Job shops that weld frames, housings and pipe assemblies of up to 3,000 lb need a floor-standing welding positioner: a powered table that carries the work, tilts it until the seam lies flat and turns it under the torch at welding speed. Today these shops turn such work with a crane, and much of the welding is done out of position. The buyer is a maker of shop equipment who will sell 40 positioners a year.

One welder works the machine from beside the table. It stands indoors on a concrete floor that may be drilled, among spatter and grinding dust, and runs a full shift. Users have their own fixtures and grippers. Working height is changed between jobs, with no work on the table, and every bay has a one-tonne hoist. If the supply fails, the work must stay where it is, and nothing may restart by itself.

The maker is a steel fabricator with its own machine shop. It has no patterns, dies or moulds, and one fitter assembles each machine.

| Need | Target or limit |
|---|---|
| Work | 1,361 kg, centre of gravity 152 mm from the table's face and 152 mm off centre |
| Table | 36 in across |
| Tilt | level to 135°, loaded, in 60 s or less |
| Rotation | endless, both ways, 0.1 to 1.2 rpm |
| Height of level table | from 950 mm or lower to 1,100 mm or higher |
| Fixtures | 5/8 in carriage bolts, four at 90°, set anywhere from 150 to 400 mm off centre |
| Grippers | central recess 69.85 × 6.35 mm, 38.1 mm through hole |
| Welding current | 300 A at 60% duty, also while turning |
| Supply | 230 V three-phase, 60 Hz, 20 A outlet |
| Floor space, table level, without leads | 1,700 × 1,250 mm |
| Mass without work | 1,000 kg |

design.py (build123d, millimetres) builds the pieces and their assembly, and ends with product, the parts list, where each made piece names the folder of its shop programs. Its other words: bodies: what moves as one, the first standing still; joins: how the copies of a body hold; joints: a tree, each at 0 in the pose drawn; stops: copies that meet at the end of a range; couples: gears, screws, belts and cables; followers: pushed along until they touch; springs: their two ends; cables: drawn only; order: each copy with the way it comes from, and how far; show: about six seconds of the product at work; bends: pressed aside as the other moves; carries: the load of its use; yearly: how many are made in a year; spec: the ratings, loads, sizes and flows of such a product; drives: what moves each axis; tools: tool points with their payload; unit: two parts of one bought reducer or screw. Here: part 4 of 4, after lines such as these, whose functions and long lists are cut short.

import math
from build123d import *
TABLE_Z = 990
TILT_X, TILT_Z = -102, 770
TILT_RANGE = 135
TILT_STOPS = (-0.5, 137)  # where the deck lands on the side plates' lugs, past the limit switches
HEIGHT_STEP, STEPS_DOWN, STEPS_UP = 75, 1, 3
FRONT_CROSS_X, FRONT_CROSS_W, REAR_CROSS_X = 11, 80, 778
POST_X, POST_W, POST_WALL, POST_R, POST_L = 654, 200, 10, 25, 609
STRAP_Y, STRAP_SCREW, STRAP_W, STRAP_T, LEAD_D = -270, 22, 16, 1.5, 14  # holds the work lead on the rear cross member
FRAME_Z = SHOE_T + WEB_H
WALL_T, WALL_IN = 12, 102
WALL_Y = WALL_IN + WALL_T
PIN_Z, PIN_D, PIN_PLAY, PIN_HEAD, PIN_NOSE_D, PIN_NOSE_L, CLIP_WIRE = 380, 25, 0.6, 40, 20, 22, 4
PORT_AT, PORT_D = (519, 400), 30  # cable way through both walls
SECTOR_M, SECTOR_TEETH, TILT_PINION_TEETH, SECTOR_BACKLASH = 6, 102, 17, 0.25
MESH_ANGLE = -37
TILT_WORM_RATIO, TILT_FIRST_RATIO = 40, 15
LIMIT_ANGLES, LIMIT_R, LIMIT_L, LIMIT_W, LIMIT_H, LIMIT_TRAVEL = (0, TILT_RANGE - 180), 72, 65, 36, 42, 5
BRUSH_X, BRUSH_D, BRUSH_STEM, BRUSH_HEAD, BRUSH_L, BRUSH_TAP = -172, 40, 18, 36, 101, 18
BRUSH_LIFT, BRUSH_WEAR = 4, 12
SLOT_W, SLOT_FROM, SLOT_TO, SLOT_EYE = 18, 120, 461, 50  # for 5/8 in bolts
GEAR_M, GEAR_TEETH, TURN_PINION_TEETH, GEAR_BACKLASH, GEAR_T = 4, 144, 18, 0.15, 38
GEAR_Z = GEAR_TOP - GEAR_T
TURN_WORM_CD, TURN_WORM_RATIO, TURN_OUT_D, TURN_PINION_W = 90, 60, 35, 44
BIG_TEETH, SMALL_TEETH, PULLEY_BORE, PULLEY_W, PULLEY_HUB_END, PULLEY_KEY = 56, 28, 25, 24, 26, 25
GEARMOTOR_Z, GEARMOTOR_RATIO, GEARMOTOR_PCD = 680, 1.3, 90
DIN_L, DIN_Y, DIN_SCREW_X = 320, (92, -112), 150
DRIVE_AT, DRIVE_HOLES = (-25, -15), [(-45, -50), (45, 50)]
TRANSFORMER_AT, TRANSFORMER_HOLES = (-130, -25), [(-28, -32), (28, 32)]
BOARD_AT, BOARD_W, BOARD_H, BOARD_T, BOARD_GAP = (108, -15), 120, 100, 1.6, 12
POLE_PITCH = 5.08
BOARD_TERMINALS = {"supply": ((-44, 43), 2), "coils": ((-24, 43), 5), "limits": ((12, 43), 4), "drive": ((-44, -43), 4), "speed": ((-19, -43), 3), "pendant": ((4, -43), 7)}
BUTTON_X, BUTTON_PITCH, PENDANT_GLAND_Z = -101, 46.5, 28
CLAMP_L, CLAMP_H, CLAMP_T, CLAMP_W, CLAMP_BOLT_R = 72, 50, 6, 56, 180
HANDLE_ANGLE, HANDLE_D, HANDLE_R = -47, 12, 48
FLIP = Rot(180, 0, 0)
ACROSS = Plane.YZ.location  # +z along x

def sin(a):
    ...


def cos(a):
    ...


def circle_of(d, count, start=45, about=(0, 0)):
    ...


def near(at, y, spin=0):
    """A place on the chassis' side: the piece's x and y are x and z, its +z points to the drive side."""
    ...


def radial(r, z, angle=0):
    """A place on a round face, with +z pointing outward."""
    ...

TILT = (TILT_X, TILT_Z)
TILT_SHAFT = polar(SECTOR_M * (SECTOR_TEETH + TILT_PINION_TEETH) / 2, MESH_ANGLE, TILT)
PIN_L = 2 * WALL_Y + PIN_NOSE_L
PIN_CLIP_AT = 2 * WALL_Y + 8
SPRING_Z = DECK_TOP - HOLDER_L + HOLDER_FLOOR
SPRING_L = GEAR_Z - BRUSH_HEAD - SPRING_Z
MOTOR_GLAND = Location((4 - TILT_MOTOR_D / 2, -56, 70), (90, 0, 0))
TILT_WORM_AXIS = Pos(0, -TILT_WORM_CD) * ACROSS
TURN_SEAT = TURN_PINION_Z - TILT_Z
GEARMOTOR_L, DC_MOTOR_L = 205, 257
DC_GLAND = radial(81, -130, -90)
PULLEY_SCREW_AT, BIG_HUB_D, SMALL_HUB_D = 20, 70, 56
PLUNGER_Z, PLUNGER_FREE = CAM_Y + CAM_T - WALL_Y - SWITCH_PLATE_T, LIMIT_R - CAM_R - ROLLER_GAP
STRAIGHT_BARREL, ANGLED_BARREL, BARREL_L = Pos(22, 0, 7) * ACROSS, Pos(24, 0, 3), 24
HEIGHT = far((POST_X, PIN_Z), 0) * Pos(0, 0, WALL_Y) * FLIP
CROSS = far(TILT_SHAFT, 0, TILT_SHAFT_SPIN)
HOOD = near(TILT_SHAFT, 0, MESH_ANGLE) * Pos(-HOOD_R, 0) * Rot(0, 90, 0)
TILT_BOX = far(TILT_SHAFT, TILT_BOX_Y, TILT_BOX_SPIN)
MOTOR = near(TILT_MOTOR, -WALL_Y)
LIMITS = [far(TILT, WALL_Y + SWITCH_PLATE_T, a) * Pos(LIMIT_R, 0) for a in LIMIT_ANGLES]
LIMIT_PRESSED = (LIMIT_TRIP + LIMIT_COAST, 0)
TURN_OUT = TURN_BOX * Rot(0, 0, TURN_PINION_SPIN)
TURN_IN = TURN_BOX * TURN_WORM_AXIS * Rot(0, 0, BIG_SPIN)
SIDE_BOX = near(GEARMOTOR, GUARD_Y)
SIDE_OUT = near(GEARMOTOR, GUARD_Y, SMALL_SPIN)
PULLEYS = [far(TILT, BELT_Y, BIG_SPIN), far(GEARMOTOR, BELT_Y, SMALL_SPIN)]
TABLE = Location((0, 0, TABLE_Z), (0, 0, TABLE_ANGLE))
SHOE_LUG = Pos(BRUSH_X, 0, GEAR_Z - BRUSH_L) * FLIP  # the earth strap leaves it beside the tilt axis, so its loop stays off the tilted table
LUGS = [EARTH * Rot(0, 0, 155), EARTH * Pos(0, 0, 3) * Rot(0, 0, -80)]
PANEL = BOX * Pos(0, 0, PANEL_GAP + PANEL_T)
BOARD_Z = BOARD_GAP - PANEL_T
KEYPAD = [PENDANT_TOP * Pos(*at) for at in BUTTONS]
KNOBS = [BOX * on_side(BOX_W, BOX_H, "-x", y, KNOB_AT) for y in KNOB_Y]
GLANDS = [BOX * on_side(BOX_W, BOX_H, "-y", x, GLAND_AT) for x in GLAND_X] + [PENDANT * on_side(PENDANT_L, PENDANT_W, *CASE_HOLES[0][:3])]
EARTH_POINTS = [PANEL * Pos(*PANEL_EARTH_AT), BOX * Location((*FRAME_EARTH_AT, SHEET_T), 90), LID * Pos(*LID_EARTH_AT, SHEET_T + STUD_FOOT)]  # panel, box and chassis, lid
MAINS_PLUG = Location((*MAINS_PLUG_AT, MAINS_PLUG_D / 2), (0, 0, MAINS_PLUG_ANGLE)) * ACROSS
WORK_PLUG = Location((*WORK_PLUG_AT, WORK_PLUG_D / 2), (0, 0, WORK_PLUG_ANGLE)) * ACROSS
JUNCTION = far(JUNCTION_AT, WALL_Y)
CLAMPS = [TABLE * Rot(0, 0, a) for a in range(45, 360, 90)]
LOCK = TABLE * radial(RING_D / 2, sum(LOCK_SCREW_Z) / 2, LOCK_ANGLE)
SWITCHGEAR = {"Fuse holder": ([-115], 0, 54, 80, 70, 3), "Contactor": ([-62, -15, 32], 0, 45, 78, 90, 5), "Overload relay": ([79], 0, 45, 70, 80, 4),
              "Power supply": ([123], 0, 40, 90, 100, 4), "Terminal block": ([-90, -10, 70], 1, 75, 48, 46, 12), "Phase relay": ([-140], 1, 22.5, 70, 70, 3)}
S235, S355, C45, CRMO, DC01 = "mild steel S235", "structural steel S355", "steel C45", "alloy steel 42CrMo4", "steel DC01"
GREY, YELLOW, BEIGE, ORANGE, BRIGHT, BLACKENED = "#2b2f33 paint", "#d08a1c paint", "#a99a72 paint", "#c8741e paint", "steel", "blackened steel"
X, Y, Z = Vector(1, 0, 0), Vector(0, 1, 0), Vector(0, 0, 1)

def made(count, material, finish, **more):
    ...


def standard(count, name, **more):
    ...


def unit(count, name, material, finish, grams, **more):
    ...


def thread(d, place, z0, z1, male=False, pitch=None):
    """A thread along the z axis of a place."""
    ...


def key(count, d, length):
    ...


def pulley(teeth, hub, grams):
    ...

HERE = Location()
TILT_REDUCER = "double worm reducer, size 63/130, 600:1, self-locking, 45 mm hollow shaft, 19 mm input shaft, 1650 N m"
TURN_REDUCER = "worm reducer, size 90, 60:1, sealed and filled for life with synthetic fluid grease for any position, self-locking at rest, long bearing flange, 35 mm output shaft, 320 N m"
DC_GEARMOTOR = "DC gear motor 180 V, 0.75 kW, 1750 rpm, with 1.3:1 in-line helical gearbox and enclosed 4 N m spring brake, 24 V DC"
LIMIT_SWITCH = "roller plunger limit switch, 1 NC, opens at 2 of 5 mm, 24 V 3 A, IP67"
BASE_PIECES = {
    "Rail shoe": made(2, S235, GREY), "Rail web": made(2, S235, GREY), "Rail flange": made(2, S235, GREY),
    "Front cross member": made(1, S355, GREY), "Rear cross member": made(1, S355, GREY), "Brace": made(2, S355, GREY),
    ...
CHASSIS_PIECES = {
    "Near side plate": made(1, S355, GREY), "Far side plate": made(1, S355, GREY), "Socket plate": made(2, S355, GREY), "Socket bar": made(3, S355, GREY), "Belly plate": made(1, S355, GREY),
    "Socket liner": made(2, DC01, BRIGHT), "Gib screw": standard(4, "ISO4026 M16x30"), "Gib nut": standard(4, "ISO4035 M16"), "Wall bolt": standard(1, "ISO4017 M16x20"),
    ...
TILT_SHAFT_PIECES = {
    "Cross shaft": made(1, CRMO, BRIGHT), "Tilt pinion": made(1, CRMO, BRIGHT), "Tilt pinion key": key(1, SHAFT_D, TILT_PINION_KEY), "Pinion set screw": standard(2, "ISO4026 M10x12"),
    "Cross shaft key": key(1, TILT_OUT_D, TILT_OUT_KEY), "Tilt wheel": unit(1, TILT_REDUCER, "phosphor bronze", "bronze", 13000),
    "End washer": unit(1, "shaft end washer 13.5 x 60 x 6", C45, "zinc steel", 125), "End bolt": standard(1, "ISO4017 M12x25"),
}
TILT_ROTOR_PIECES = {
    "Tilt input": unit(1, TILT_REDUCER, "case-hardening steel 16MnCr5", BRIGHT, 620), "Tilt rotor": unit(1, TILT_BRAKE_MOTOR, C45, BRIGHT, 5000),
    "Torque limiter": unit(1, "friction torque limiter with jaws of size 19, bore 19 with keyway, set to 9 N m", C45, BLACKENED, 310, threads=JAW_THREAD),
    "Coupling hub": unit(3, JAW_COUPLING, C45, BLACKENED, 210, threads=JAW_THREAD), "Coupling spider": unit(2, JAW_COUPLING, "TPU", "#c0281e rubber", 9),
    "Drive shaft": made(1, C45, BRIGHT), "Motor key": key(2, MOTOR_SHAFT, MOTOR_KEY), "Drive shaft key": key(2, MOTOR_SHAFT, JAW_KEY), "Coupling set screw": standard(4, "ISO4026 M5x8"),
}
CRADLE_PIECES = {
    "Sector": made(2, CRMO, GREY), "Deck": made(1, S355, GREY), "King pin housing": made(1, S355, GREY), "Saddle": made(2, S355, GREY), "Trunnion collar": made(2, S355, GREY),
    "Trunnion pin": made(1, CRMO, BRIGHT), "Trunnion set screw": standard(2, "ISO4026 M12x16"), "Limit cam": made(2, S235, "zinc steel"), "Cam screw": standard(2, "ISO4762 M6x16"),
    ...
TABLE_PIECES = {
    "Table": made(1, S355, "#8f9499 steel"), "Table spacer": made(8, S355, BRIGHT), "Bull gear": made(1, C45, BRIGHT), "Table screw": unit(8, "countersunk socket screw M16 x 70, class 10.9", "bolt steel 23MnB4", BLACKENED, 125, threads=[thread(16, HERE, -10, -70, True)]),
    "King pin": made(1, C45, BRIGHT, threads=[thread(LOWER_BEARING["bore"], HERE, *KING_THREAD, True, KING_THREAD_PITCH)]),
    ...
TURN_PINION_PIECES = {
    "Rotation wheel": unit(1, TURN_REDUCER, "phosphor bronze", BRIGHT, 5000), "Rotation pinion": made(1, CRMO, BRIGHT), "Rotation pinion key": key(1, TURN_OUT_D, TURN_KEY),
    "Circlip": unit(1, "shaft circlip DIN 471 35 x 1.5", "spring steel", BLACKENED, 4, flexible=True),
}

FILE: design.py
OTHER_PIECES = {
    "Height pin": made(1, C45, "zinc steel"), "R-clip": unit(1, "hairpin R-clip of 4 mm spring wire, for a 20 mm pin", "spring steel", "zinc steel", 18, flexible=True),
    "Grease nipple": unit(5, "straight grease nipple with M6 thread", "steel", "zinc steel", 3, threads=[thread(6, HERE, 0, -5.5, True)]),
    "Tilt worm": unit(1, TILT_REDUCER, "case-hardening steel 16MnCr5", BRIGHT, 5500),
    "Limit plunger": unit(2, LIMIT_SWITCH, "stainless steel 303", BRIGHT, 12),
    "Ground shoe": made(1, "copper", "copper"), "Earth bolt": standard(2, "ISO4017 M10x20"),
    "Lug washer": unit(2, "spring lock washer DIN 128, M10", "spring steel", "zinc steel", 2), "Cable lug": unit(2, "crimp cable lug 50 mm2, M10", "copper", "tin", 35),
    "Angled lug": unit(1, "crimp cable lug 50 mm2, M10, angled 90 degrees", "copper", "tin", 35),
    "Rotation worm": unit(1, TURN_REDUCER, "case-hardening steel 16MnCr5", BRIGHT, 1200),
    "Rotation armature": unit(1, DC_GEARMOTOR, C45, BRIGHT, 6000), "Gearmotor output": unit(1, DC_GEARMOTOR, C45, BRIGHT, 1100),
    "Big pulley": pulley(BIG_TEETH, BIG_HUB_D, 2800), "Small pulley": pulley(SMALL_TEETH, SMALL_HUB_D, 790),
    "Pulley key": key(2, PULLEY_BORE, PULLEY_KEY), "Pulley set screw": standard(2, "ISO4026 M6x12"),
}
PIECES = BASE_PIECES | CHASSIS_PIECES | TILT_SHAFT_PIECES | TILT_ROTOR_PIECES | CRADLE_PIECES | TABLE_PIECES | TURN_PINION_PIECES | OTHER_PIECES


def copies(*names):
    """Every copy of the pieces named; a name with its number stands for itself."""
    return [copy for name in names for copy in ([f"{name}-{k + 1}" for k in range(PIECES[name][0])] if name in PIECES else [name])]


def joined(how, first, *others):
    return [[a, b, how] for a in copies(first) for b in copies(*others)]


def paired(how, first, second):
    return [[a, b, how] for a, b in zip(copies(first), copies(second))]


def put(way, travel, *names):
    return {"put": copies(*names), "from": way, "travel": travel}


def moved(path, *names):
    return {"put": copies(*names), "path": path}


def first(*names):
    return {"put": copies(*names)}


def group(name, *group_steps):
    return {"group": name, "steps": list(group_steps)}


def outward(place):
    return place.z_axis.direction


def hinge(name, carrier, body, place, **more):
    return {"name": name, "type": "hinge", "on": carrier, "moves": body, "at": place.position, "axis": outward(place), **more}


def slide(name, carrier, body, place, travel, **more):
    return hinge(name, carrier, body, place, range=travel, **more) | {"type": "slide"}


def cable(d, finish, start, points, end):
    """A cable that hangs from one place's +z to another's. It lies on the chassis; an end or point on another body ends in that body's name."""
    (start, first_body), (end, last_body) = (place if isinstance(place, tuple) else (place, "chassis") for place in (start, end))
    spots = [start.position, *(Vector(*tuple(p)[:3]) for p in points), end.position]
    bodies = [first_body, *((*p, "chassis")[3] for p in points), last_body]
    ways = [outward(start), *(((b - a).normalized() + (c - b).normalized()).normalized() for a, b, c in zip(spots, spots[1:], spots[2:])), -outward(end)]
    return {"d": d, "finish": finish, "through": [list(station) for station in zip(bodies, spots, ways)]}


def laid(d, finish, *corners):
    """A wire in straight runs, with a bend of three diameters at each corner."""
    stations = []
    for k, (a, b) in enumerate(zip(corners, corners[1:])):
        way, bend = (b - a).normalized(), min(3 * d, 0.45 * (b - a).length)
        stations += [["chassis", a + way * bend * (k > 0), way], ["chassis", b - way * bend * (k < len(corners) - 2), way]]
    return {"d": d, "finish": finish, "through": stations}


def facing(point, way):
    return Plane(point, z_dir=way).location


def through(place, *depths):
    return [(place * Pos(0, 0, z)).position for z in depths]


def terminal(name, copy, pole, side):
    """A screw terminal of the switchgear; side is 1 above the rail, -1 below."""
    places, rail, width, height, depth, poles = SWITCHGEAR[name]
    return PANEL * Pos(places[copy] + (pole + 0.5 - poles / 2) * width / poles, DIN_Y[rail] + side * (height - 12) / 2, 0.7 * depth - 4)


def pad(name, pole):
    """The mouth of a terminal on the control board; it faces the board's edge."""
    (x, y), _ = BOARD_TERMINALS[name]
    side = math.copysign(1, y)
    return PANEL * Location((BOARD_AT[0] + x + POLE_PITCH * pole, BOARD_AT[1] + y + side * 4, BOARD_Z + BOARD_T + 3), (-90 * side, 0, 0))


def strip(number, side=1):
    return terminal("Terminal block", number // 12, number % 12, side)


def contact(place, width, length, u, v):
    """A screw terminal at the back of a contact block."""
    return place * Pos(u * width / 4, v * (length - 12) / 2, -49) * FLIP


def wire(finish, start, end, d=3):
    """A wire in the box: it rises from its terminal, passes over the switchgear and comes down on the other."""
    def rise(place):
        points = through(place, 0) if outward(place).Y < -0.5 else through(place, 0, 10)
        return [*points, Vector(points[-1].X, PANEL.position.Y - WIRE_LEVEL, points[-1].Z)]
    return laid(d, finish, *rise(start), *rise(end)[::-1])


def entry(gland, number):
    """From a gland's outside to a terminal on the lower rail."""
    return [*through(GLANDS[gland], 40, -12), *through(strip(number, -1), 30)]


LIVE, CONTROL, COMMON, SIGNAL, EARTHING, SHEATH = "black plastic", "red plastic", "blue plastic", "white plastic", "green plastic", "black rubber"
MAIN, UP_COIL, DOWN_COIL = range(3)
STOP_POLE, COIL_POLE, COMMON_POLE = 0, 1, 4  # of the board's terminal for the coils
COIL, AUXILIARY, TRIP = 3, 4, 3  # the poles after the three phases, of a contactor and of the overload relay
EARTH_POLE = 27  # a row of bridged earth terminals, drawn as one pole
WIRE_LEVEL = 124
DRIVE_POLES = [PANEL * Pos(DRIVE_AT[0] + x, DRIVE_AT[1] + y, 28) for y in (34, -34) for x in (-27, -9, 9, 27)]
BRAKE_POLES = [PANEL * Pos(DRIVE_AT[0] + x, DRIVE_AT[1] - 34, 28) for x in (0, 18)]  # the drive's relay for the spring brake
TRANSFORMER_POLES = [PANEL * Pos(TRANSFORMER_AT[0] + x, TRANSFORMER_AT[1] + y, 69) for y in (26, -26) for x in (-12, 12)]
WIRES = [
    *[wire(LIVE, strip(24 + k), contact(KNOBS[0], 44, 44, u, -1)) for k, u in enumerate((-1, 0, 1))],
    *[wire(LIVE, contact(KNOBS[0], 44, 44, u, 1), terminal("Fuse holder", 0, k, 1)) for k, u in enumerate((-1, 0, 1))],
    *[wire(LIVE, terminal("Fuse holder", 0, k, -1), terminal("Contactor", MAIN, k, 1)) for k in range(3)],
    *[wire(LIVE, terminal("Contactor", MAIN, k, -1), terminal("Contactor", c, k, 1)) for k in range(3) for c in (UP_COIL, DOWN_COIL)],
    *[wire(LIVE, terminal("Contactor", c, pole, -1), terminal("Overload relay", 0, k, 1)) for k in range(3) for c, pole in ((UP_COIL, k), (DOWN_COIL, 2 - k))],
    *[wire(LIVE, terminal("Overload relay", 0, k, -1), strip(k)) for k in range(3)],
    *[wire(LIVE, terminal("Contactor", MAIN, k, -1), DRIVE_POLES[k]) for k in range(2)],
    *[wire(LIVE, DRIVE_POLES[2 + k], strip(12 + k)) for k in range(2)],
    *[wire(LIVE, terminal("Fuse holder", 0, k, -1), TRANSFORMER_POLES[k]) for k in range(2)],
    *[wire(CONTROL, TRANSFORMER_POLES[2 + k], terminal("Power supply", 0, k, 1)) for k in range(2)],
    *[wire(colour, terminal("Power supply", 0, k, -1), pad("supply", k), 2) for k, colour in enumerate((CONTROL, COMMON))],
    *[wire(LIVE, terminal("Fuse holder", 0, k, -1), terminal("Phase relay", 0, k, 1)) for k in range(3)],
    # the main coil is fed through the stop button, the phase relay and the overload relay, then through the start button or its own make contact
    wire(CONTROL, pad("coils", STOP_POLE), terminal("Phase relay", 0, 0, -1), 2), wire(CONTROL, terminal("Phase relay", 0, 2, -1), terminal("Overload relay", 0, TRIP, -1), 2),
    *[wire(CONTROL, terminal("Overload relay", 0, TRIP, 1), end, 2) for end in (contact(KNOBS[2], 30, 40, -1, 1), terminal("Contactor", MAIN, AUXILIARY, 1))],
    *[wire(CONTROL, start, terminal("Contactor", MAIN, COIL, 1), 2) for start in (contact(KNOBS[2], 30, 40, -1, -1), terminal("Contactor", MAIN, AUXILIARY, -1), pad("coils", COIL_POLE + MAIN))],
    # each tilt coil is fed through the other contactor's break contact
    *[wire(CONTROL, pad("coils", COIL_POLE + c), terminal("Contactor", other, AUXILIARY, -1), 2) for c, other in ((UP_COIL, DOWN_COIL), (DOWN_COIL, UP_COIL))],
    *[wire(CONTROL, terminal("Contactor", other, AUXILIARY, 1), terminal("Contactor", c, COIL, 1), 2) for c, other in ((UP_COIL, DOWN_COIL), (DOWN_COIL, UP_COIL))],
    *[wire(COMMON, pad("coils", COMMON_POLE), terminal("Contactor", c, COIL, -1), 2) for c in (MAIN, UP_COIL, DOWN_COIL)],
    *[wire(SIGNAL, pad("drive", k), DRIVE_POLES[4 + k], 2) for k in range(4)],
    # the rotation motor's brake is fed from the main coil's feed through the drive's relay, so it falls in with either
    wire(CONTROL, terminal("Contactor", MAIN, AUXILIARY, -1), BRAKE_POLES[0], 2), wire(CONTROL, BRAKE_POLES[1], strip(10), 2), wire(COMMON, terminal("Contactor", MAIN, COIL, -1), strip(11), 2),
    *[wire(SIGNAL, pad("speed", k), contact(KNOBS[1], 30, 36, *at), 2) for k, at in enumerate(((-1, 1), (1, 1), (1, -1)))],
    *[wire(CONTROL, pad("limits", k), strip(28 + k), 2) for k in range(4)],
    *[wire(CONTROL, pad("pendant", k), strip(16 + k), 2) for k in range(7)],
    # the foot switch socket lies in parallel with the forward and reverse buttons: common, forward, reverse
    *[wire(CONTROL, strip(18 + k), strip(32 + k), 2) for k in range(3)],
    # earth: panel, chassis, lid, the earth cores of both motor cables, and the 24 V supply's minus
    *[wire(EARTHING, strip(EARTH_POLE), place * Pos(20, 0, 2.6) * ACROSS) for place in EARTH_POINTS],
    *[wire(EARTHING, strip(EARTH_POLE), end) for end in (strip(3), strip(14), terminal("Power supply", 0, 2, -1))],
]
CORE_END = GLANDS[5] * Pos(0, 0, -14) * FLIP
PENDANT_WIRES = [laid(2, CONTROL, *through(CORE_END, 0, 18), through(CORE_END, 18)[0] + Vector(0, 14 * v, 9 - PENDANT_GLAND_Z), *through(contact(place, 30, 40, -1, v), 12, 0)) for place in KEYPAD for v in (-1, 1)]
FLOOR = 7
PORT = [Vector(PORT_AT[0], y, PORT_AT[1]) for y in (-WALL_Y - 12, -WALL_IN + 12, WALL_IN - 12, WALL_Y + 12)]
LUG, ANGLED_LUG = (barrel * Pos(0, 0, BARREL_L) for barrel in (STRAIGHT_BARREL, ANGLED_BARREL))

# Supply rails
#   230 V three-phase, 12 A, from the wall: mains cable, main switch, 16 A fuses, wires of 1.5 mm2, phase relay, main contactor.
#   Tilt motor and its brake, 4.5 A: up or down contactor, overload relay, tilt motor cable. The two are interlocked mechanically and by their break contacts. The brake falls in within 30 ms when both contactors are open.
#   180 V DC, 5 A, from the regenerative drive behind the main contactor: rotation motor cable. The drive's relay lifts the motor's spring brake, 24 V 0.8 A, only while the table is driven. Without supply the drive brakes the motor, and spring brake and worm then hold.
#   If the table jams, the drive's overload trip shuts the motor off, until stop and start are pressed.
#   115 V, 0.6 A, from the transformer; 24 V DC, 2.5 A, from the power supply: control board, contactor coils, rotation motor's brake, start button, pendant cable, cable to the limit switches and the foot switch socket.
#   10 V, 2 mA, from the control board: speed knob and the drive's reference. The forward and reverse relays switch the drive's 24 V inputs.
#   The main contactor holds itself. The stop button, a lost or swapped phase, an overload or a loss of supply drops it, and with it all other coils, until start is pressed.
#   Forward or reverse starts the table, and the other of the two stops it on the drive's ramp, with the mains left on. Up and down tilt it only while they are held; the board latches neither. Each limit switch opens the coil of its own direction;
#   if one fails, the deck lands on the stop lugs and the torque limiter slips.
#   Welding current, 300 A at 60% duty on 50 mm2: table, bull gear, ground shoe, earth strap, terminal, work lead. Shoe and terminal are insulated, so none passes a bearing.
# Each sheathed cable ends on one terminal of its group, where its cores fan out to the poles beside it
CABLES = [
    # mains
    cable(13, SHEATH, (MAINS_PLUG * FLIP, "base"), [(1416, -302, FLOOR, "base"), (1274, -255, FLOOR, "base"), (1110, -208, FLOOR, "base"), (1000, -178, 80), (950, -174, 230), *entry(4, 25)], strip(25, -1)),
    # pendant
    cable(13, SHEATH, CORE_END * FLIP, [*through(GLANDS[5], 35), (915, -165, 850), (948, -135, 855), (935, -95, 845), (928, -80, 700), (932, -110, 400), (952, -135, 230), (925, -180, 150), (811, -208, 165),
                                      (723, -238, 160, "base"), (701, -315, 158, "base"), (765, -325, 160, "base"), (862, -337, 130, "base"), (965, -420, 15, "base"), (1072, -520, FLOOR, "base"),
                                      (1190, -620, FLOOR, "base"), (1215, -700, FLOOR, "base"), (1150, -670, FLOOR, "base"), (1009, -581, FLOOR, "base"), (915, -445, FLOOR, "base"), (890, -310, 20, "base"),
                                      (870, -235, 110, "base"), (770, -215, 185), (690, -180, 290), *entry(1, 19)], strip(19, -1)),
    # tilt motor and brake
    cable(11, SHEATH, MOTOR * MOTOR_GLAND, [(335, -200, 290), (410, -215, 274), (520, -215, 282), (605, -190, 330), *entry(0, 1)], strip(1, -1)),
    # rotation motor and its brake
    cable(10, SHEATH, SIDE_BOX * Pos(0, 0, -GEARMOTOR_L) * DC_GLAND, [(330, -35, 545), (480, -30, 470), (519, -45, 412), *[p + Z * 5 for p in PORT[1::-1]], (560, -165, 385), (670, -160, 360), *entry(2, 13)], strip(13, -1)),
    # limit switches and the foot switch socket, through the junction box: seven cores of 0.75 mm2
    cable(9, SHEATH, JUNCTION * Pos(0, 63, 30) * Rot(-90, 0, 0), [(519, 150, 600), (519, 160, 445), *[p - Z * 5 for p in PORT[::-1]], (570, -165, 365), (760, -155, 345), *entry(3, 29)], strip(29, -1)),
    *[cable(7, SHEATH, limit * Pos(LIMIT_L + 14, 0, PLUNGER_Z) * ACROSS, way, JUNCTION * Pos(-68, v, 30) * Rot(0, -90, 0))
      for limit, v, way in zip(LIMITS, (-25, 25), ([(150, 152, 825)], [(40, 158, 640), (90, 160, 740), (200, 152, 805)]))],
    # earth strap with its slack loop, and the work lead to the welder
    cable(LEAD_D, SHEATH, (SHOE_LUG * ANGLED_LUG, "ground shoe"), [(-130, 0, 675, "cradle"), (-45, 15, 555), (100, 45, 460)], LUGS[0] * LUG),
    cable(LEAD_D, SHEATH, LUGS[1] * LUG, [(315, 50, 240), (355, -120, 150, "base"), (415, -205, 140, "base"), (490, -222, 135, "base"), (604, -225, 135, "base"), (710, -262, 135, "base"),
                                          *[(REAR_CROSS_X + s * STRAP_W, STRAP_Y, FRAME_Z + LEAD_D / 2, "base") for s in (-1, 1)], (836, -292, 120, "base"),
                                          (868, -345, 55, "base"), (915, -392, FLOOR, "base"), (1003, -436, FLOOR, "base"), (1190, -570, FLOOR, "base")], (WORK_PLUG * FLIP, "base")),
]

TOWARD_TILT = Vector(-cos(MESH_ANGLE), 0, -sin(MESH_ANGLE))
INTO_HOOD = [TOWARD_TILT * -150, HOOD.y_axis.direction * 150, Z * 420]
# All set screws, and the screws in the cams, the table, the cross shaft and both reducers, go in with medium thread locker.
ORDER = [
    # base
    first("Rail shoe"), put(Z, 150, "Rail web"), put(Z, 200, "Front cross member", "Rear cross member"), put(Z, 200, "Spine"), put(Z, 200, "Brace"),
    put(Z, 60, "Rail flange", "Pad", "Base plate"), put(Z, 100, "Post", "Height stop", "Rail boss"), put(Z, 60, "Post cap", "Rail disc"), put(Z, 80, "Disc bolt", "Cable strap"), put(Z, 30, "Strap screw"),
    group("chassis", first("Near side plate"), put(Y, 20, "Socket liner"), put(Y, 250, "Socket plate", "Belly plate"), put(Y, 250, "Socket bar"),
          group("hood", first("Pinion hood"), put(TOWARD_TILT, 20, "Hood nut")), put(Y, 250, "@hood"),
          group("far wall", first("Far side plate"), put(-Y, 120, "Shaft guard")), put(Y, 230, "@far wall"),
          put(-Y, 60, "Bearing boss-1", "Bearing boss-3", "Shelf", "Guard stay", "Hook", "Box plate"), put(Y, 60, "Bearing boss-2", "Bearing boss-4"), put(Z, 120, "Motor collar"),
          *[moved([Y * s * 55, *way], f"Bush-{k}") for k, s, way in ((1, 1, [Z * 150]), (2, -1, [Z * 150]), (3, 1, INTO_HOOD))],
          put(-Z, 20, "Grease nipple-1", "Grease nipple-2"), put(Z, 20, "Grease nipple-3", "Grease nipple-4"),
          put(-Y, 30, "Grommet-1", "Wall bolt"), put(Y, 40, "Grommet-2"), put(-Y, 30, "Insulator"), put(-Y, 30, "Cable lug-1"), put(-Y, 30, "Cable lug-2"), put(-Y, 30, "Lug washer-2"), put(-Y, 30, "Earth bolt-2")),
    put(Z, 550, "@chassis"), put(Y, 280, "Height pin"), put(-X, 80, "R-clip"), put(Y, 40, "Gib screw"), put(Y, 40, "Gib nut"),
    # tilt drive
    moved(INTO_HOOD, "Tilt pinion"), group("cross shaft", first("Cross shaft"), put(CROSS.x_axis.direction, 20, "Tilt pinion key")), put(Y, 320, "@cross shaft"), put(Y, 250, "Bush-4"),
    moved([CROSS.x_axis.direction * 110, Z * 450], "Pinion set screw"), put(CROSS.x_axis.direction, 40, "Cross shaft key"),
    moved([TOWARD_TILT * -70, HOOD.y_axis.direction * 150, Z * 450], "Hood cover"), *[moved([TOWARD_TILT * -20, X * 150, Z * 500], copy) for copy in copies("Hood screw")],
    put(-Y, 520, "Gearmotor case", "Rotation motor", "Rotation armature", "Gearmotor output"), put(-Z, 40, "Shelf washer"), put(-Z, 40, "Shelf bolt"),
    group("drive shaft", first("Drive shaft"), put(Z, 20, "Drive shaft key"), put(-Y, 40, "Coupling hub-1"), put(Y, 40, "Coupling hub-2"),
          put(Z, 20, "Coupling set screw-2", "Coupling set screw-3"), put(-Y, 20, "Coupling spider-1"), put(Y, 20, "Coupling spider-2")),
    group("tilt motor", first("Tilt motor", "Tilt rotor"), put(Z, 20, "Motor key-1"), put(Y, 40, "Torque limiter"), put(Z, 20, "Coupling set screw-1"), put(Y, 40, "@drive shaft")),
    put(-Y, 380, "@tilt motor"), put(Y, 40, "Motor screw"),
    group("tilt reducer", first("Tilt reducer", "Tilt wheel", "Tilt worm", "Tilt input"), put(Z, 20, "Motor key-2"), put(-Y, 40, "Coupling hub-3"), put(Z, 20, "Coupling set screw-4")),
    put(Y, 20, "Reducer shim"), put(Y, 240, "@tilt reducer"), put(Y, 30, "Reducer bolt", "End washer"), put(Y, 30, "End bolt"),
    # cradle
    group("cradle", first("Deck"), put(-Z, 60, "King pin housing"), put(-Z, 60, "Sector"), put(-Z, 300, "Saddle"), put(-X, 250, "Trunnion collar"), put(X, 20, "Grease nipple-5"),
          group("reducer", first("Rotation reducer", "Rotation wheel", "Rotation worm"), put(TURN_OUT.x_axis.direction, 20, "Rotation pinion key"), put(Z, 80, "Rotation pinion"), put(Z, 20, "Circlip")),
          put(-Z, 120, "@reducer"), *[moved([Z * -31, Vector(*at) * 40], f"Deck screw-{k}") for k, at in enumerate(circle_of(2, 4), 1)],
          put(Z, 60, "Upper cup"), put(-Z, 60, "Lower cup"), put(Z, 30, "Upper seal")),
    put(TOWARD_TILT, 600, "@cradle"), put(-X, 340, "Trunnion shim"), put(Y, 320, "Trunnion pin"), put(-X, 30, "Trunnion set screw"),
    group("gear guard", first("Gear guard floor"), put(Z, 20, "Gear guard band")), put(Z, 80, "@gear guard"), put(Z, 30, "Gear guard screw"),
    # table
    group("table", first("Bull gear"), put(Z, 350, "King pin"), put(-Z, 270, "Upper cone"), put(Z, 50, "Table spacer"), put(Z, 50, "Table"), put(-Z, 70, "Table screw")),
    put(Z, 400, "@table"), put(-Z, 80, "Lower cone"), put(-Z, 60, "King pin washer"), put(-Z, 60, "Locknut"),
    group("cap", first("Housing cap"), put(-Z, 20, "Lower seal")), put(-Z, 30, "@cap"), put(-Z, 30, "Housing cap screw"),
    group("ground shoe", first("Shoe holder"), put(Z, 80, "Shoe spring"), put(Z, 120, "Ground shoe"), put(-Z, 20, "Angled lug"), put(-Z, 20, "Lug washer-1"), put(-Z, 30, "Earth bolt-1")),
    moved([Z * -40, X * -10, Z * -360], "@ground shoe"), put(-Z, 400, "Holder washer"), put(-Z, 400, "Holder screw"),
    # belt and its guard
    put(-Y, 60, "Guard back"), put(-Y, 30, "Guard bolt"), *[put(place.x_axis.direction, 20, f"Pulley key-{k}") for k, place in enumerate(PULLEYS, 1)],
    put(-Y, 50, "Big pulley", "Small pulley"), *[put(place.x_axis.direction, 40, f"Pulley set screw-{k}") for k, place in enumerate(PULLEYS, 1)],
    {"put": ["Belt-1"], "in_place": "wound"},
    group("guard cover", first("Guard face"), put(Y, 60, "Guard rim", "Guard post")), put(-Y, 70, "@guard cover"), moved([Y * 16, Z * -250], "Guard screw"),
    # limit switches and terminals on the far wall
    put(Y, 40, "Limit cam-2", "Switch plate", "Junction box", "Lifting eye"), put(Y, 30, "Limit cam-1"), put(Y, 30, "Cam screw", "Junction screw"),
    *[put(limit.x_axis.direction, 20, f"Limit switch-{k}", f"Limit plunger-{k}") for k, limit in enumerate(LIMITS, 1)], put(Y, 80, "Switch screw"),
    # control box and pendant
    group("box", first("Control box"), put(Y, 20, "Box foot", "Panel standoff"), put(-Z, 10, "Lid nut-1"), put(Z, 10, "Lid nut-2", "Lid nut-3"),
          group("panel", first("Panel"), put(Y, 20, "Board standoff"), put(-Y, 30, "DIN rail", "DC drive", "Transformer", "Control board", "Earth terminal-1"),
                put(-Y, 100, "Earth lock washer-1"), put(-Y, 100, "Unit screw", "Board screw", "Earth screw"),
                group("reversing pair", first("Contactor-2"), put(X, 20, "Contactor interlock"), put(X, 20, "Contactor-3")), put(-Y, 30, "@reversing pair"),
                put(-Y, 30, "Contactor-1", *(name for name in SWITCHGEAR if name != "Contactor"))),
          put(-Y, 170, "@panel"), put(-Y, 30, "Panel screw"), put(-X, 30, "Main switch head", "Main switch knob", "Speed head", "Speed knob", "Start head", "Start button"), put(X, 25, "Main switch block", "Speed block", "Start block"),
          put(-Z, 20, *copies("Gland")[:5]), put(Z, 10, *copies("Gland nut")[:5]), put(Z, 20, "Hole plug")),
    put(-Y, 40, "@box"), put(-Y, 20, "Box screw"), put(-Y, 170, "Earth terminal-2"), put(-Y, 170, "Earth lock washer-2"), put(-Y, 170, "Frame earth screw"),
    group("lid", first("Box lid"), put(Y, 30, "Earth stud"), put(Y, 30, "Lid gasket"), put(Y, 30, "Earth terminal-3"), put(Y, 30, "Earth lock washer-3"), put(Y, 30, "Earth nut")),
    put(-Y, 40, "@lid"), put(Z, 20, "Lid screw-1"), put(-Z, 20, "Lid screw-2", "Lid screw-3"),
    group("pendant", first("Pendant case"), put(Z, 80, "Pendant pillar"), put(X, 20, "Gland-6"), put(-X, 10, "Gland nut-6"),
          group("keypad", first("Pendant lid"), put(Z, 30, "Button head", "Button", "Stop head", "Stop button"), put(-Z, 30, "Button block", "Stop block")),
          put(Z, 80, "@keypad"), put(Z, 20, "Pendant screw")),
    put(Z, 60, "@pendant"), put(Z, 100, "Rule", "Mains plug", "Work lead plug"),
    # the user's fixture
    group("fixture", first("Fixture ring"), put(-Z, 20, "Fixture shim"), *[put(clamp.x_axis.direction, 20, f"Fixture foot-{k}") for k, clamp in enumerate(CLAMPS, 1)], put(Z, 60, "Fixture sleeve"),
          put(outward(TABLE * radial(0, 0, HANDLE_ANGLE)), 30, "Fixture handle"), put(outward(LOCK), 20, "Fixture lock"), put(outward(LOCK), 20, "Fixture screw")),
    *[moved([clamp.x_axis.direction * (SLOT_TO - CLAMP_BOLT_R), Z * 60], f"Fixture bolt-{k}") for k, clamp in enumerate(CLAMPS, 1)],
    put(Z, 80, "@fixture"), *[moved([Z * 50, clamp.x_axis.direction * 150], f"{name}-{k}") for name in ("Fixture washer", "Fixture nut") for k, clamp in enumerate(CLAMPS, 1)],
]

HAND_WORKED = {"forward button": "Button-1", "reverse button": "Button-2", "up button": "Button-3", "down button": "Button-4", "stop button": "Stop button-1",
               "start button": "Start button-1", "main switch": "Main switch knob-1", "speed knob": "Speed knob-1"}
LIMIT_NAMES = ["level limit", "end limit"]
LOWEST, HIGHEST = -STEPS_DOWN * HEIGHT_STEP, STEPS_UP * HEIGHT_STEP
CLIP_PULL = 70
TILT_TORQUE = 8500  # N m: 6 N m of the motor through 3,600:1 at 40%, which is 1,460 N m at the reducer; the limiter slips at one and a half times this
TURN_TORQUE = 2400  # N m: 4.1 N m of the motor through 1,248:1 at 47%
PAYLOAD, LOAD_OFFSET = 1361, 152  # 3,000 lb, 6 in from the face and 6 in off centre
SWUNG_MOMENT = 640  # N m about the tilt axis, of the table, the gear, the fixture and the cradle
TILT_MOMENT = round(PAYLOAD * 9.81 * math.hypot(TABLE_Z - TILT_Z + LOAD_OFFSET, LOAD_OFFSET - TILT_X) / 1000 + SWUNG_MOMENT)

product = {
    "name": "Welding positioner, 36 in table",
    "yearly": 40,
    "pieces": {name: entry if "bought" in entry else {"folder": name.lower().replace(" ", "_"), **entry} for name, (_, entry) in PIECES.items()},
    "bodies": {
        "base": copies(*BASE_PIECES),
        "chassis": [copy for copy in copies(*CHASSIS_PIECES) if copy not in HAND_WORKED.values()] + copies("Grease nipple")[:4] + copies("Cable lug", "Lug washer-2", "Earth bolt-2"),
        "height pin": ["Height pin-1"], "clip": ["R-clip-1"],
        "cradle": copies(*CRADLE_PIECES, "Grease nipple-5"),
        "table": copies(*TABLE_PIECES),
        "tilt shaft": copies(*TILT_SHAFT_PIECES), "tilt worm": ["Tilt worm-1"], "tilt rotor": copies(*TILT_ROTOR_PIECES),
        "turn pinion": copies(*TURN_PINION_PIECES),
        "turn worm": copies("Rotation worm", "Big pulley", "Pulley key-1", "Pulley set screw-1"),
        "turn output": copies("Gearmotor output", "Small pulley", "Pulley key-2", "Pulley set screw-2"),
        "turn rotor": ["Rotation armature-1"],
        "ground shoe": copies("Ground shoe", "Angled lug", "Lug washer-1", "Earth bolt-1"),
        **{name: [copy] for name, copy in zip(LIMIT_NAMES, copies("Limit plunger"))},
        **{name: [copy] for name, copy in HAND_WORKED.items()},
    },

    "joins": [
        *paired("weld", "Rail web", "Rail shoe"), *paired("weld", "Rail web", "Rail flange"), *joined("weld", "Rail web", "Front cross member", "Rear cross member"),
        *joined("weld", "Brace", "Front cross member", "Spine", "Base plate"), *joined("weld", "Spine", "Rear cross member", "Base plate"), *paired("weld", "Pad", "Brace"),
        *joined("weld", "Base plate", "Rear cross member", "Post", "Height stop"), ["Post cap-1", "Post-1", "weld"], ["Rail boss-1", "Rail flange-1", "weld"],
        *joined("weld", "Near side plate", "Socket plate", "Belly plate", "Bearing boss-1", "Bearing boss-3", "Shelf", "Motor collar", "Guard stay", "Hook", "Box plate"),
        *joined("weld", "Far side plate", "Socket plate", "Belly plate", "Bearing boss-2", "Bearing boss-4", "Shaft guard"), ["Motor collar-1", "Shelf-1", "weld"],
        *joined("weld", "Socket bar-1", "Socket plate-1", "Near side plate", "Far side plate"), *joined("weld", "Socket plate-2", "Socket bar-2", "Socket bar-3"),
        *joined("weld", "Pinion hood", "Near side plate", "Far side plate"), *joined("press", "Pinion hood", "Hood nut"),
        *joined("weld", "Near side plate", "Socket liner"), *paired("press", "Bush", "Bearing boss"), ["Grommet-1", "Near side plate-1", "snap"], ["Grommet-2", "Far side plate-1", "snap"],
        *joined("weld", "Deck", "Sector", "King pin housing"), *joined("weld", "Saddle", "Sector", "King pin housing"), *paired("weld", "Trunnion collar", "Sector"),
        ["Gear guard floor-1", "Gear guard band-1", "weld"],
        *joined("press", "King pin housing", "Upper cup", "Lower cup", "Upper seal"), ["Lower seal-1", "Housing cap-1", "press"], *joined("press", "King pin", "Bull gear", "Upper cone", "Lower cone"),
        ["Rotation pinion-1", "Rotation wheel-1", "press"],
        *joined("weld", "Guard face", "Guard rim", "Guard post"),
        *joined("weld", "Control box", "Box foot"), *joined("press", "Control box", "Panel standoff", "Lid nut"), *joined("press", "Panel", "Board standoff"),
        ["Lid gasket-1", "Box lid-1", "glue"], ["Earth stud-1", "Box lid-1", "weld"], ["Hole plug-1", "Control box-1", "snap"],
        *joined("snap", "DIN rail-1", "Fuse holder", "Contactor", "Overload relay", "Power supply"), *joined("snap", "DIN rail-2", "Terminal block", "Phase relay"),
        *joined("weld", "Pendant case", "Pendant pillar"), ["Pendant case-1", "Control box-1", "rests"], ["Rule-1", "Control box-1", "rests"],
        *joined("weld", "Fixture ring", "Fixture foot", "Fixture shim"), ["Fixture handle-1", "Fixture sleeve-1", "weld"],
    ],
    "joints": [
        slide("height", "base", "chassis", Pos(POST_X, 0, PIN_Z), [LOWEST, HIGHEST], holds_by=["Height pin-1", "Post-1"], lifts_off=True),
        slide("height pin", "chassis", "height pin", HEIGHT * FLIP, [0, PIN_L + 10], loose=True, after={"clip": CLIP_PULL}),
        slide("clip", "chassis", "clip", facing((HEIGHT * Pos(0, 0, PIN_CLIP_AT)).position, -X), [0, CLIP_PULL], loose=True),
        hinge("tilt", "chassis", "cradle", near(TILT, 0), range=list(TILT_STOPS)),
        hinge("rotation", "cradle", "table", TABLE),
        hinge("tilt shaft", "chassis", "tilt shaft", near(TILT_SHAFT, 0)),
        hinge("tilt worm", "chassis", "tilt worm", TILT_BOX * TILT_WORM_AXIS),
        hinge("tilt rotor", "chassis", "tilt rotor", MOTOR),
        hinge("turn pinion", "cradle", "turn pinion", TURN_OUT * Pos(0, 0, TURN_SEAT)),
        hinge("turn worm", "cradle", "turn worm", TURN_IN),
        hinge("turn output", "chassis", "turn output", SIDE_OUT),
        hinge("turn rotor", "chassis", "turn rotor", SIDE_BOX * Pos(0, 0, -GEARMOTOR_L)),
        slide("ground shoe", "cradle", "ground shoe", Pos(BRUSH_X, 0, GEAR_Z), [-BRUSH_LIFT, BRUSH_WEAR]),
        *[slide(name, "chassis", name, limit * Pos(0, 0, PLUNGER_Z) * ACROSS, [-pressed, LIMIT_TRAVEL - pressed]) for name, limit, pressed in zip(LIMIT_NAMES, LIMITS, LIMIT_PRESSED)],
        *[slide(name, "chassis", name, place * FLIP, [0, 4]) for name, place in zip(HAND_WORKED, [*KEYPAD, KNOBS[2]])],
        hinge("main switch", "chassis", "main switch", KNOBS[0], range=[0, 90]), hinge("speed knob", "chassis", "speed knob", KNOBS[1], range=[-135, 135]),
    ],
    "stops": [{"joint": "height", "at": LOWEST, "between": ["Near side plate-1", "Height stop-1"]},
              *[{"joint": "tilt", "at": angle, "between": ["Deck-1", "Far side plate-1"]} for angle in TILT_STOPS]],
    "couples": [
        {"follows": "tilt shaft", "drive": "tilt", "ratio": -SECTOR_TEETH / TILT_PINION_TEETH, "between": ["Tilt pinion-1", "Sector-1"]},
        {"follows": "tilt worm", "drive": "tilt shaft", "ratio": TILT_WORM_RATIO, "between": ["Tilt worm-1", "Tilt wheel-1"], "unit": True},
        {"follows": "tilt rotor", "drive": "tilt worm", "ratio": TILT_FIRST_RATIO, "between": ["Tilt input-1", "Tilt worm-1"], "unit": True},
        {"follows": "turn pinion", "drive": "rotation", "ratio": -GEAR_TEETH / TURN_PINION_TEETH, "between": ["Rotation pinion-1", "Bull gear-1"]},
        {"follows": "turn worm", "drive": "turn pinion", "ratio": TURN_WORM_RATIO, "between": ["Rotation worm-1", "Rotation wheel-1"], "unit": True},
        {"follows": "turn output", "drive": "turn worm", "between": ["Small pulley-1", "Big pulley-1"], "belt": "Belt-1"},
        {"follows": "turn rotor", "drive": "turn output", "ratio": GEARMOTOR_RATIO, "between": ["Rotation armature-1", "Gearmotor output-1"], "unit": True},
    ],
    "followers": [{"joint": "ground shoe", "between": ["Ground shoe-1", "Bull gear-1"], "toward": 1},
                  *[{"joint": name, "between": [plunger, cam], "toward": -1} for name, plunger, cam in zip(LIMIT_NAMES, copies("Limit plunger"), copies("Limit cam"))]],
    "bends": [["R-clip-1", "Height pin-1"]],
    "springs": [{"copy": "Shoe spring-1", "from": ["cradle", [BRUSH_X, 0, SPRING_Z]], "to": ["ground shoe", [BRUSH_X, 0, SPRING_Z + SPRING_L]]}],
    "drives": [{"joint": "tilt", "by": ["Tilt motor-1", "Tilt rotor-1"], "rated": TILT_TORQUE, "peak": 1.5 * TILT_TORQUE, "speed": 2.9, "brake": True},
               {"joint": "rotation", "by": ["Rotation motor-1", "Rotation armature-1"], "rated": TURN_TORQUE, "peak": 1.5 * TURN_TORQUE, "speed": 8.4, "brake": True, "with": "tilt"}],
    "tools": [{"on": "Table-1", "at": [LOAD_OFFSET, 0, TABLE_Z + LOAD_OFFSET], "payload_kg": PAYLOAD}],
    "cables": CABLES + WIRES + PENDANT_WIRES,
    "order": ORDER,
    "show": [{"move": {"tilt": 45, "rotation": 60}, "seconds": 1.5}, {"move": {"tilt": 90, "rotation": 240}, "seconds": 2, "steady": True},
             {"move": {"tilt": TILT_RANGE, "rotation": 300}, "seconds": 1}, {"move": {"tilt": 0, "rotation": 360}, "seconds": 2}],
    "carries": [{"on": ["Table-1"], "newtons": round(PAYLOAD * 9.81)}],
    "spec": {"grams": 837000, "volts": 230, "watts": 2400,
             "work": [{"drive": "tilt", "by": "motor", "out": "tilt", "travel": TILT_RANGE, "newtons": 1000 * TILT_MOMENT, "rated": 1000 * TILT_TORQUE},
                      {"drive": "rotation", "by": "motor", "out": "rotation", "travel": 360, "newtons": round(PAYLOAD * 9.81 * LOAD_OFFSET), "rated": 1000 * TURN_TORQUE}]},
}
